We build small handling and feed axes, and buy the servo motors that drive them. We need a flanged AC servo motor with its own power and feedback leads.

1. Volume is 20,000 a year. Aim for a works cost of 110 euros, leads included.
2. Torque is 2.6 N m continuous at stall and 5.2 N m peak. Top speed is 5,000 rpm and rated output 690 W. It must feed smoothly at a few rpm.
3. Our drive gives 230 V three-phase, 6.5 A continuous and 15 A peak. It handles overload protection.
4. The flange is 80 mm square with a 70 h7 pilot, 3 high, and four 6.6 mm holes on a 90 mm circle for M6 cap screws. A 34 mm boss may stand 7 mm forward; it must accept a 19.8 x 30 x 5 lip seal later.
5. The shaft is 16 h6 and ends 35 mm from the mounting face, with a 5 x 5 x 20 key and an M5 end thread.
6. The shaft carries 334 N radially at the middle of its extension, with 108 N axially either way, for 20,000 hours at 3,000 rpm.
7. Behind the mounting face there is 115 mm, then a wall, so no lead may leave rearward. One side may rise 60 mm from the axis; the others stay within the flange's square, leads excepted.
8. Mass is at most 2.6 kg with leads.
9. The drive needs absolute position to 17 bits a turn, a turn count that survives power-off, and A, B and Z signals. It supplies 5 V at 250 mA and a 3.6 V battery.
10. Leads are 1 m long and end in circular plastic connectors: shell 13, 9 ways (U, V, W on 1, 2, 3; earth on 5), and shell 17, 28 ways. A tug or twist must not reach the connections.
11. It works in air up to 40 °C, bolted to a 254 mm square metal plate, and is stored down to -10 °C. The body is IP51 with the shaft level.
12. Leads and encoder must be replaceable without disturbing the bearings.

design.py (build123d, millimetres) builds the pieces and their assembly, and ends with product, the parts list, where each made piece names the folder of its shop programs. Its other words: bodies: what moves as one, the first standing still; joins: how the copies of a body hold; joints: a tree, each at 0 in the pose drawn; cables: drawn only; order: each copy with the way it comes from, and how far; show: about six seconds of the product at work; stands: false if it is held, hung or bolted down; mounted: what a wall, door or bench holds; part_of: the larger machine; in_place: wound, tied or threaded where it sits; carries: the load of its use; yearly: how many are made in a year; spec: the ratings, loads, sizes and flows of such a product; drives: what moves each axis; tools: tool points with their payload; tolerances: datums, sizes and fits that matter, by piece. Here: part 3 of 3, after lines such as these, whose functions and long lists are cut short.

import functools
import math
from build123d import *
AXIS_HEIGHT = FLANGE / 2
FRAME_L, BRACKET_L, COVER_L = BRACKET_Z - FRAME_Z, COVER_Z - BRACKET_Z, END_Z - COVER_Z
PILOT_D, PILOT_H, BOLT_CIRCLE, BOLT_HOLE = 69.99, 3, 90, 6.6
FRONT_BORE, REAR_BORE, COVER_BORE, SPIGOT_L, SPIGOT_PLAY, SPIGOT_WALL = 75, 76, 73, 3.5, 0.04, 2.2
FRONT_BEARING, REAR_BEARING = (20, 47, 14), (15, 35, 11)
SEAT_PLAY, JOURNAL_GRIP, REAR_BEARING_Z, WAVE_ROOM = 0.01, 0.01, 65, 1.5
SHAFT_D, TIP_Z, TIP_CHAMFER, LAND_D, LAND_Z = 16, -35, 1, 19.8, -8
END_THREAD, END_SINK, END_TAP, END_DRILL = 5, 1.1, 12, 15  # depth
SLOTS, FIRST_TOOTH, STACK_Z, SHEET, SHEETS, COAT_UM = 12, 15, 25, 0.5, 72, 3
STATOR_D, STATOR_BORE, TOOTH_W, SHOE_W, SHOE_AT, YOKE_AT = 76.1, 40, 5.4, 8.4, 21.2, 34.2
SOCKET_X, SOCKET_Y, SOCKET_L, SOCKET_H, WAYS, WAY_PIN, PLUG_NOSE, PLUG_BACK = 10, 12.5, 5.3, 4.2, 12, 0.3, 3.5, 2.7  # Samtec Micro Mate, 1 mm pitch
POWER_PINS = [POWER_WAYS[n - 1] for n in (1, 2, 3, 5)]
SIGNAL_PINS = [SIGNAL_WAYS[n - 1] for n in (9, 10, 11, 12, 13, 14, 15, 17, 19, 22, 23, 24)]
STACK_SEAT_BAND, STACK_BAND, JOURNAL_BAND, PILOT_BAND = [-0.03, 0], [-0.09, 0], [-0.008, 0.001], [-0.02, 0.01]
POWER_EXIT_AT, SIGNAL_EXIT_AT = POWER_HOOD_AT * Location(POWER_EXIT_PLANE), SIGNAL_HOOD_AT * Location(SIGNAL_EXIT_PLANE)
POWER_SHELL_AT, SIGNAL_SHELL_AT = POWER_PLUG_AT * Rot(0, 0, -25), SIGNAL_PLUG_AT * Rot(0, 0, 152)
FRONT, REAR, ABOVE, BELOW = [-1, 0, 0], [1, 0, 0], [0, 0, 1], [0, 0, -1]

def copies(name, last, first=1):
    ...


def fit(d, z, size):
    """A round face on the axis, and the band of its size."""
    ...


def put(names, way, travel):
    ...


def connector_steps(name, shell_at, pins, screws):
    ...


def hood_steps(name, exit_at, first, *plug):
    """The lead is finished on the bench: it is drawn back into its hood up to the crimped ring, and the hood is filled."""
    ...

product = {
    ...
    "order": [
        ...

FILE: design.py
        {"group": "wound stator", "steps": [
            {"put": ["Stator lamination-1"]},
            *[put(name, REAR, 10) for name in copies("Stator lamination", SHEETS, 2)],
            put(copies("Slot liner", SLOTS), REAR, 45),
            put(copies("Insulator", SLOTS), FRONT, 25),
            put(copies("Insulator", 2 * SLOTS, SLOTS + 1), REAR, 25),
            {"put": copies("Coil", SLOTS), "in_place": "wound"},
            {"group": "terminals", "steps": [{"put": ["Connection board-1"]}, put("Earth lug-1", REAR, 10)]},
            put("@terminals", REAR, 15),  # with its flat beside the notch in the stack; all coil ends are soldered and cropped now
            put(["Power socket-1", *copies("Power socket pin", 4)], REAR, 10),  # it covers two coil ends; its legs are soldered from the bore's side
            {"group": "pinned frame", "steps": [{"put": ["Frame-1"]}, put("Stator pin-1", ABOVE, 10)]},
            put("@pinned frame", FRONT, 60),  # warmed to 150 C, over the stack with its film of epoxy; its pin runs in the notch
            # The potting mould holds socket and lug in place to the frame's rear face and dowel hole
            {"put": ["Potting-1"], "in_place": "poured"}]},
        put("@wound stator", REAR, 80),
        put("Wave washer-1", REAR, 20),
        {"group": "rear end", "steps": [{"put": ["Rear bracket-1"]}, put("Rear dowel-1", REAR, 20), put("Rear O-ring-1", FRONT, 10), put("Cover O-ring-1", REAR, 10)]},
        put("@rear end", REAR, 30),
        put(copies("Tie plain washer", 4), REAR, 15),
        put(copies("Tie washer", 4), REAR, 15),
        put(copies("Tie screw", 4), REAR, 80),
        put("Earth washer-1", REAR, 10),
        put("Earth screw-1", REAR, 15),
        put("Encoder base-1", REAR, 15),
        # On a mandrel that takes the hub's pin, a camera centres the disc's track within 0.01 and turns its index and the magnet to the pin before the glue sets
        {"group": "code wheel", "steps": [{"put": ["Disc hub-1"]}, put("Hub pin-1", ABOVE, 10), put("Code disc-1", REAR, 10), put("Turn magnet-1", REAR, 10)]},
        put("@code wheel", REAR, 15),
        put("Hub screw-1", REAR, 15),
        {"group": "read head", "steps": [{"put": ["Encoder board-1"]}, put("Optical sensor-1", FRONT, 10),
                                         put(["Encoder socket-1", *copies("Encoder socket pin", WAYS)], REAR, 10)]},
        put("@read head", REAR, 15),
        put(copies("Encoder screw", 3), REAR, 25),
        {"group": "crimped plug", "steps": [{"put": ["Encoder plug-1"]}, put(copies("Encoder contact", WAYS), BELOW, 10)]},
        {"put": ["@crimped plug"], "path": [[0, 0, -4.5], [10, 0, 0]]},  # drawn through the port first; the cover waits beside the motor on the service loop
        put("Encoder cover-1", REAR, 25),
        put(copies("Cover screw", 4), REAR, 30),
        put("Feedback port bush-1", ABOVE, 20),
        # The upper sign goes on before the power lead hangs over it
        *[put(f"Warning label-{k}", way, 10) for k, way in enumerate((ABOVE, [0, -1, 0], BELOW, [0, 1, 0]), 1)],
        *hood_steps("Power", POWER_EXIT_AT, 1,
                    {"group": "hood plug", "steps": [{"put": ["Power hood plug-1"]}, put(copies("Power contact", 4), ABOVE, 20)]}, put("@hood plug", BELOW, 15)),
        *hood_steps("Feedback", SIGNAL_EXIT_AT, 3),
        *connector_steps("Power", POWER_SHELL_AT, POWER_PINS, copies("Clamp screw", 2)),
        *connector_steps("Feedback", SIGNAL_SHELL_AT, SIGNAL_PINS, copies("Clamp screw", 4, 3)),
        # Phasing, over the data pair: the encoder learns its remaining run-out (2 arcmin a hundredth) while the shaft is turned steadily,
        # then direct current from U to V pulls the rotor to a pole, and it stores that angle as the zero for commutation and Z
        put("Key-1", ABOVE, 10),
        put("Rating label-1", [0, -1, 0], 10),
        put("Rating label-2", [0, 0, -1], 10),
        put("Cover label-1", REAR, 10),
    ],
    "show": [{"move": {"shaft": 90}, "seconds": 0.7}, {"move": {"shaft": 180}, "seconds": 0.7}, {"move": {"shaft": 270}, "seconds": 0.7},
             {"move": {"shaft": 0}, "seconds": 1}, {"move": {"shaft": 1080}, "seconds": 3, "steady": True}],
    "carries": [{"on": ["Shaft-1"], "newtons": 334}],
    "tolerances": {
        "Frame": {"features": [fit(REAR_BORE, FRAME_L / 2, STACK_SEAT_BAND)]},
        "Stator lamination": {"features": [fit(STATOR_D, SHEET / 2, STACK_BAND)]},
        "Shaft": {"features": [fit(SHAFT_D, (TIP_Z + LAND_Z) / 2, "h6"), fit(FRONT_BEARING[0] + JOURNAL_GRIP, FRONT_BEARING[2] / 2, JOURNAL_BAND),
                               fit(REAR_BEARING[0] + JOURNAL_GRIP, REAR_BEARING_Z + REAR_BEARING[2] / 2, JOURNAL_BAND)]},
        "Front flange": {"features": [fit(PILOT_D, -PILOT_H / 2, PILOT_BAND)]},
    },
    "stands": False,
    "mounted": ["Front flange-1"],
    "part_of": "servo axis of a machine",
    "spec": {
        # Mass with both leads, an estimate; watts at the shaft; volts from the drive; IP51 lying level without the lip seal, the plugs IP30
        "grams": 2300, "volts": 230, "watts": 690, "ip": 51,
        "mates": [["Front flange-1", f"PCD {BOLT_CIRCLE}"], ["Shaft-1", f"M{END_THREAD}"]],
        "loads": [{"on": "Shaft-1", "newtons": 334, "way": [0, 0, -1], "at": [(TIP_Z + LAND_Z) / 2, 0, AXIS_HEIGHT]},
                  {"on": "Shaft-1", "newtons": 108, "way": REAR, "at": [TIP_Z, 0, AXIS_HEIGHT]}, {"joint": "shaft", "newton_metres": 5.2}],
    },
}
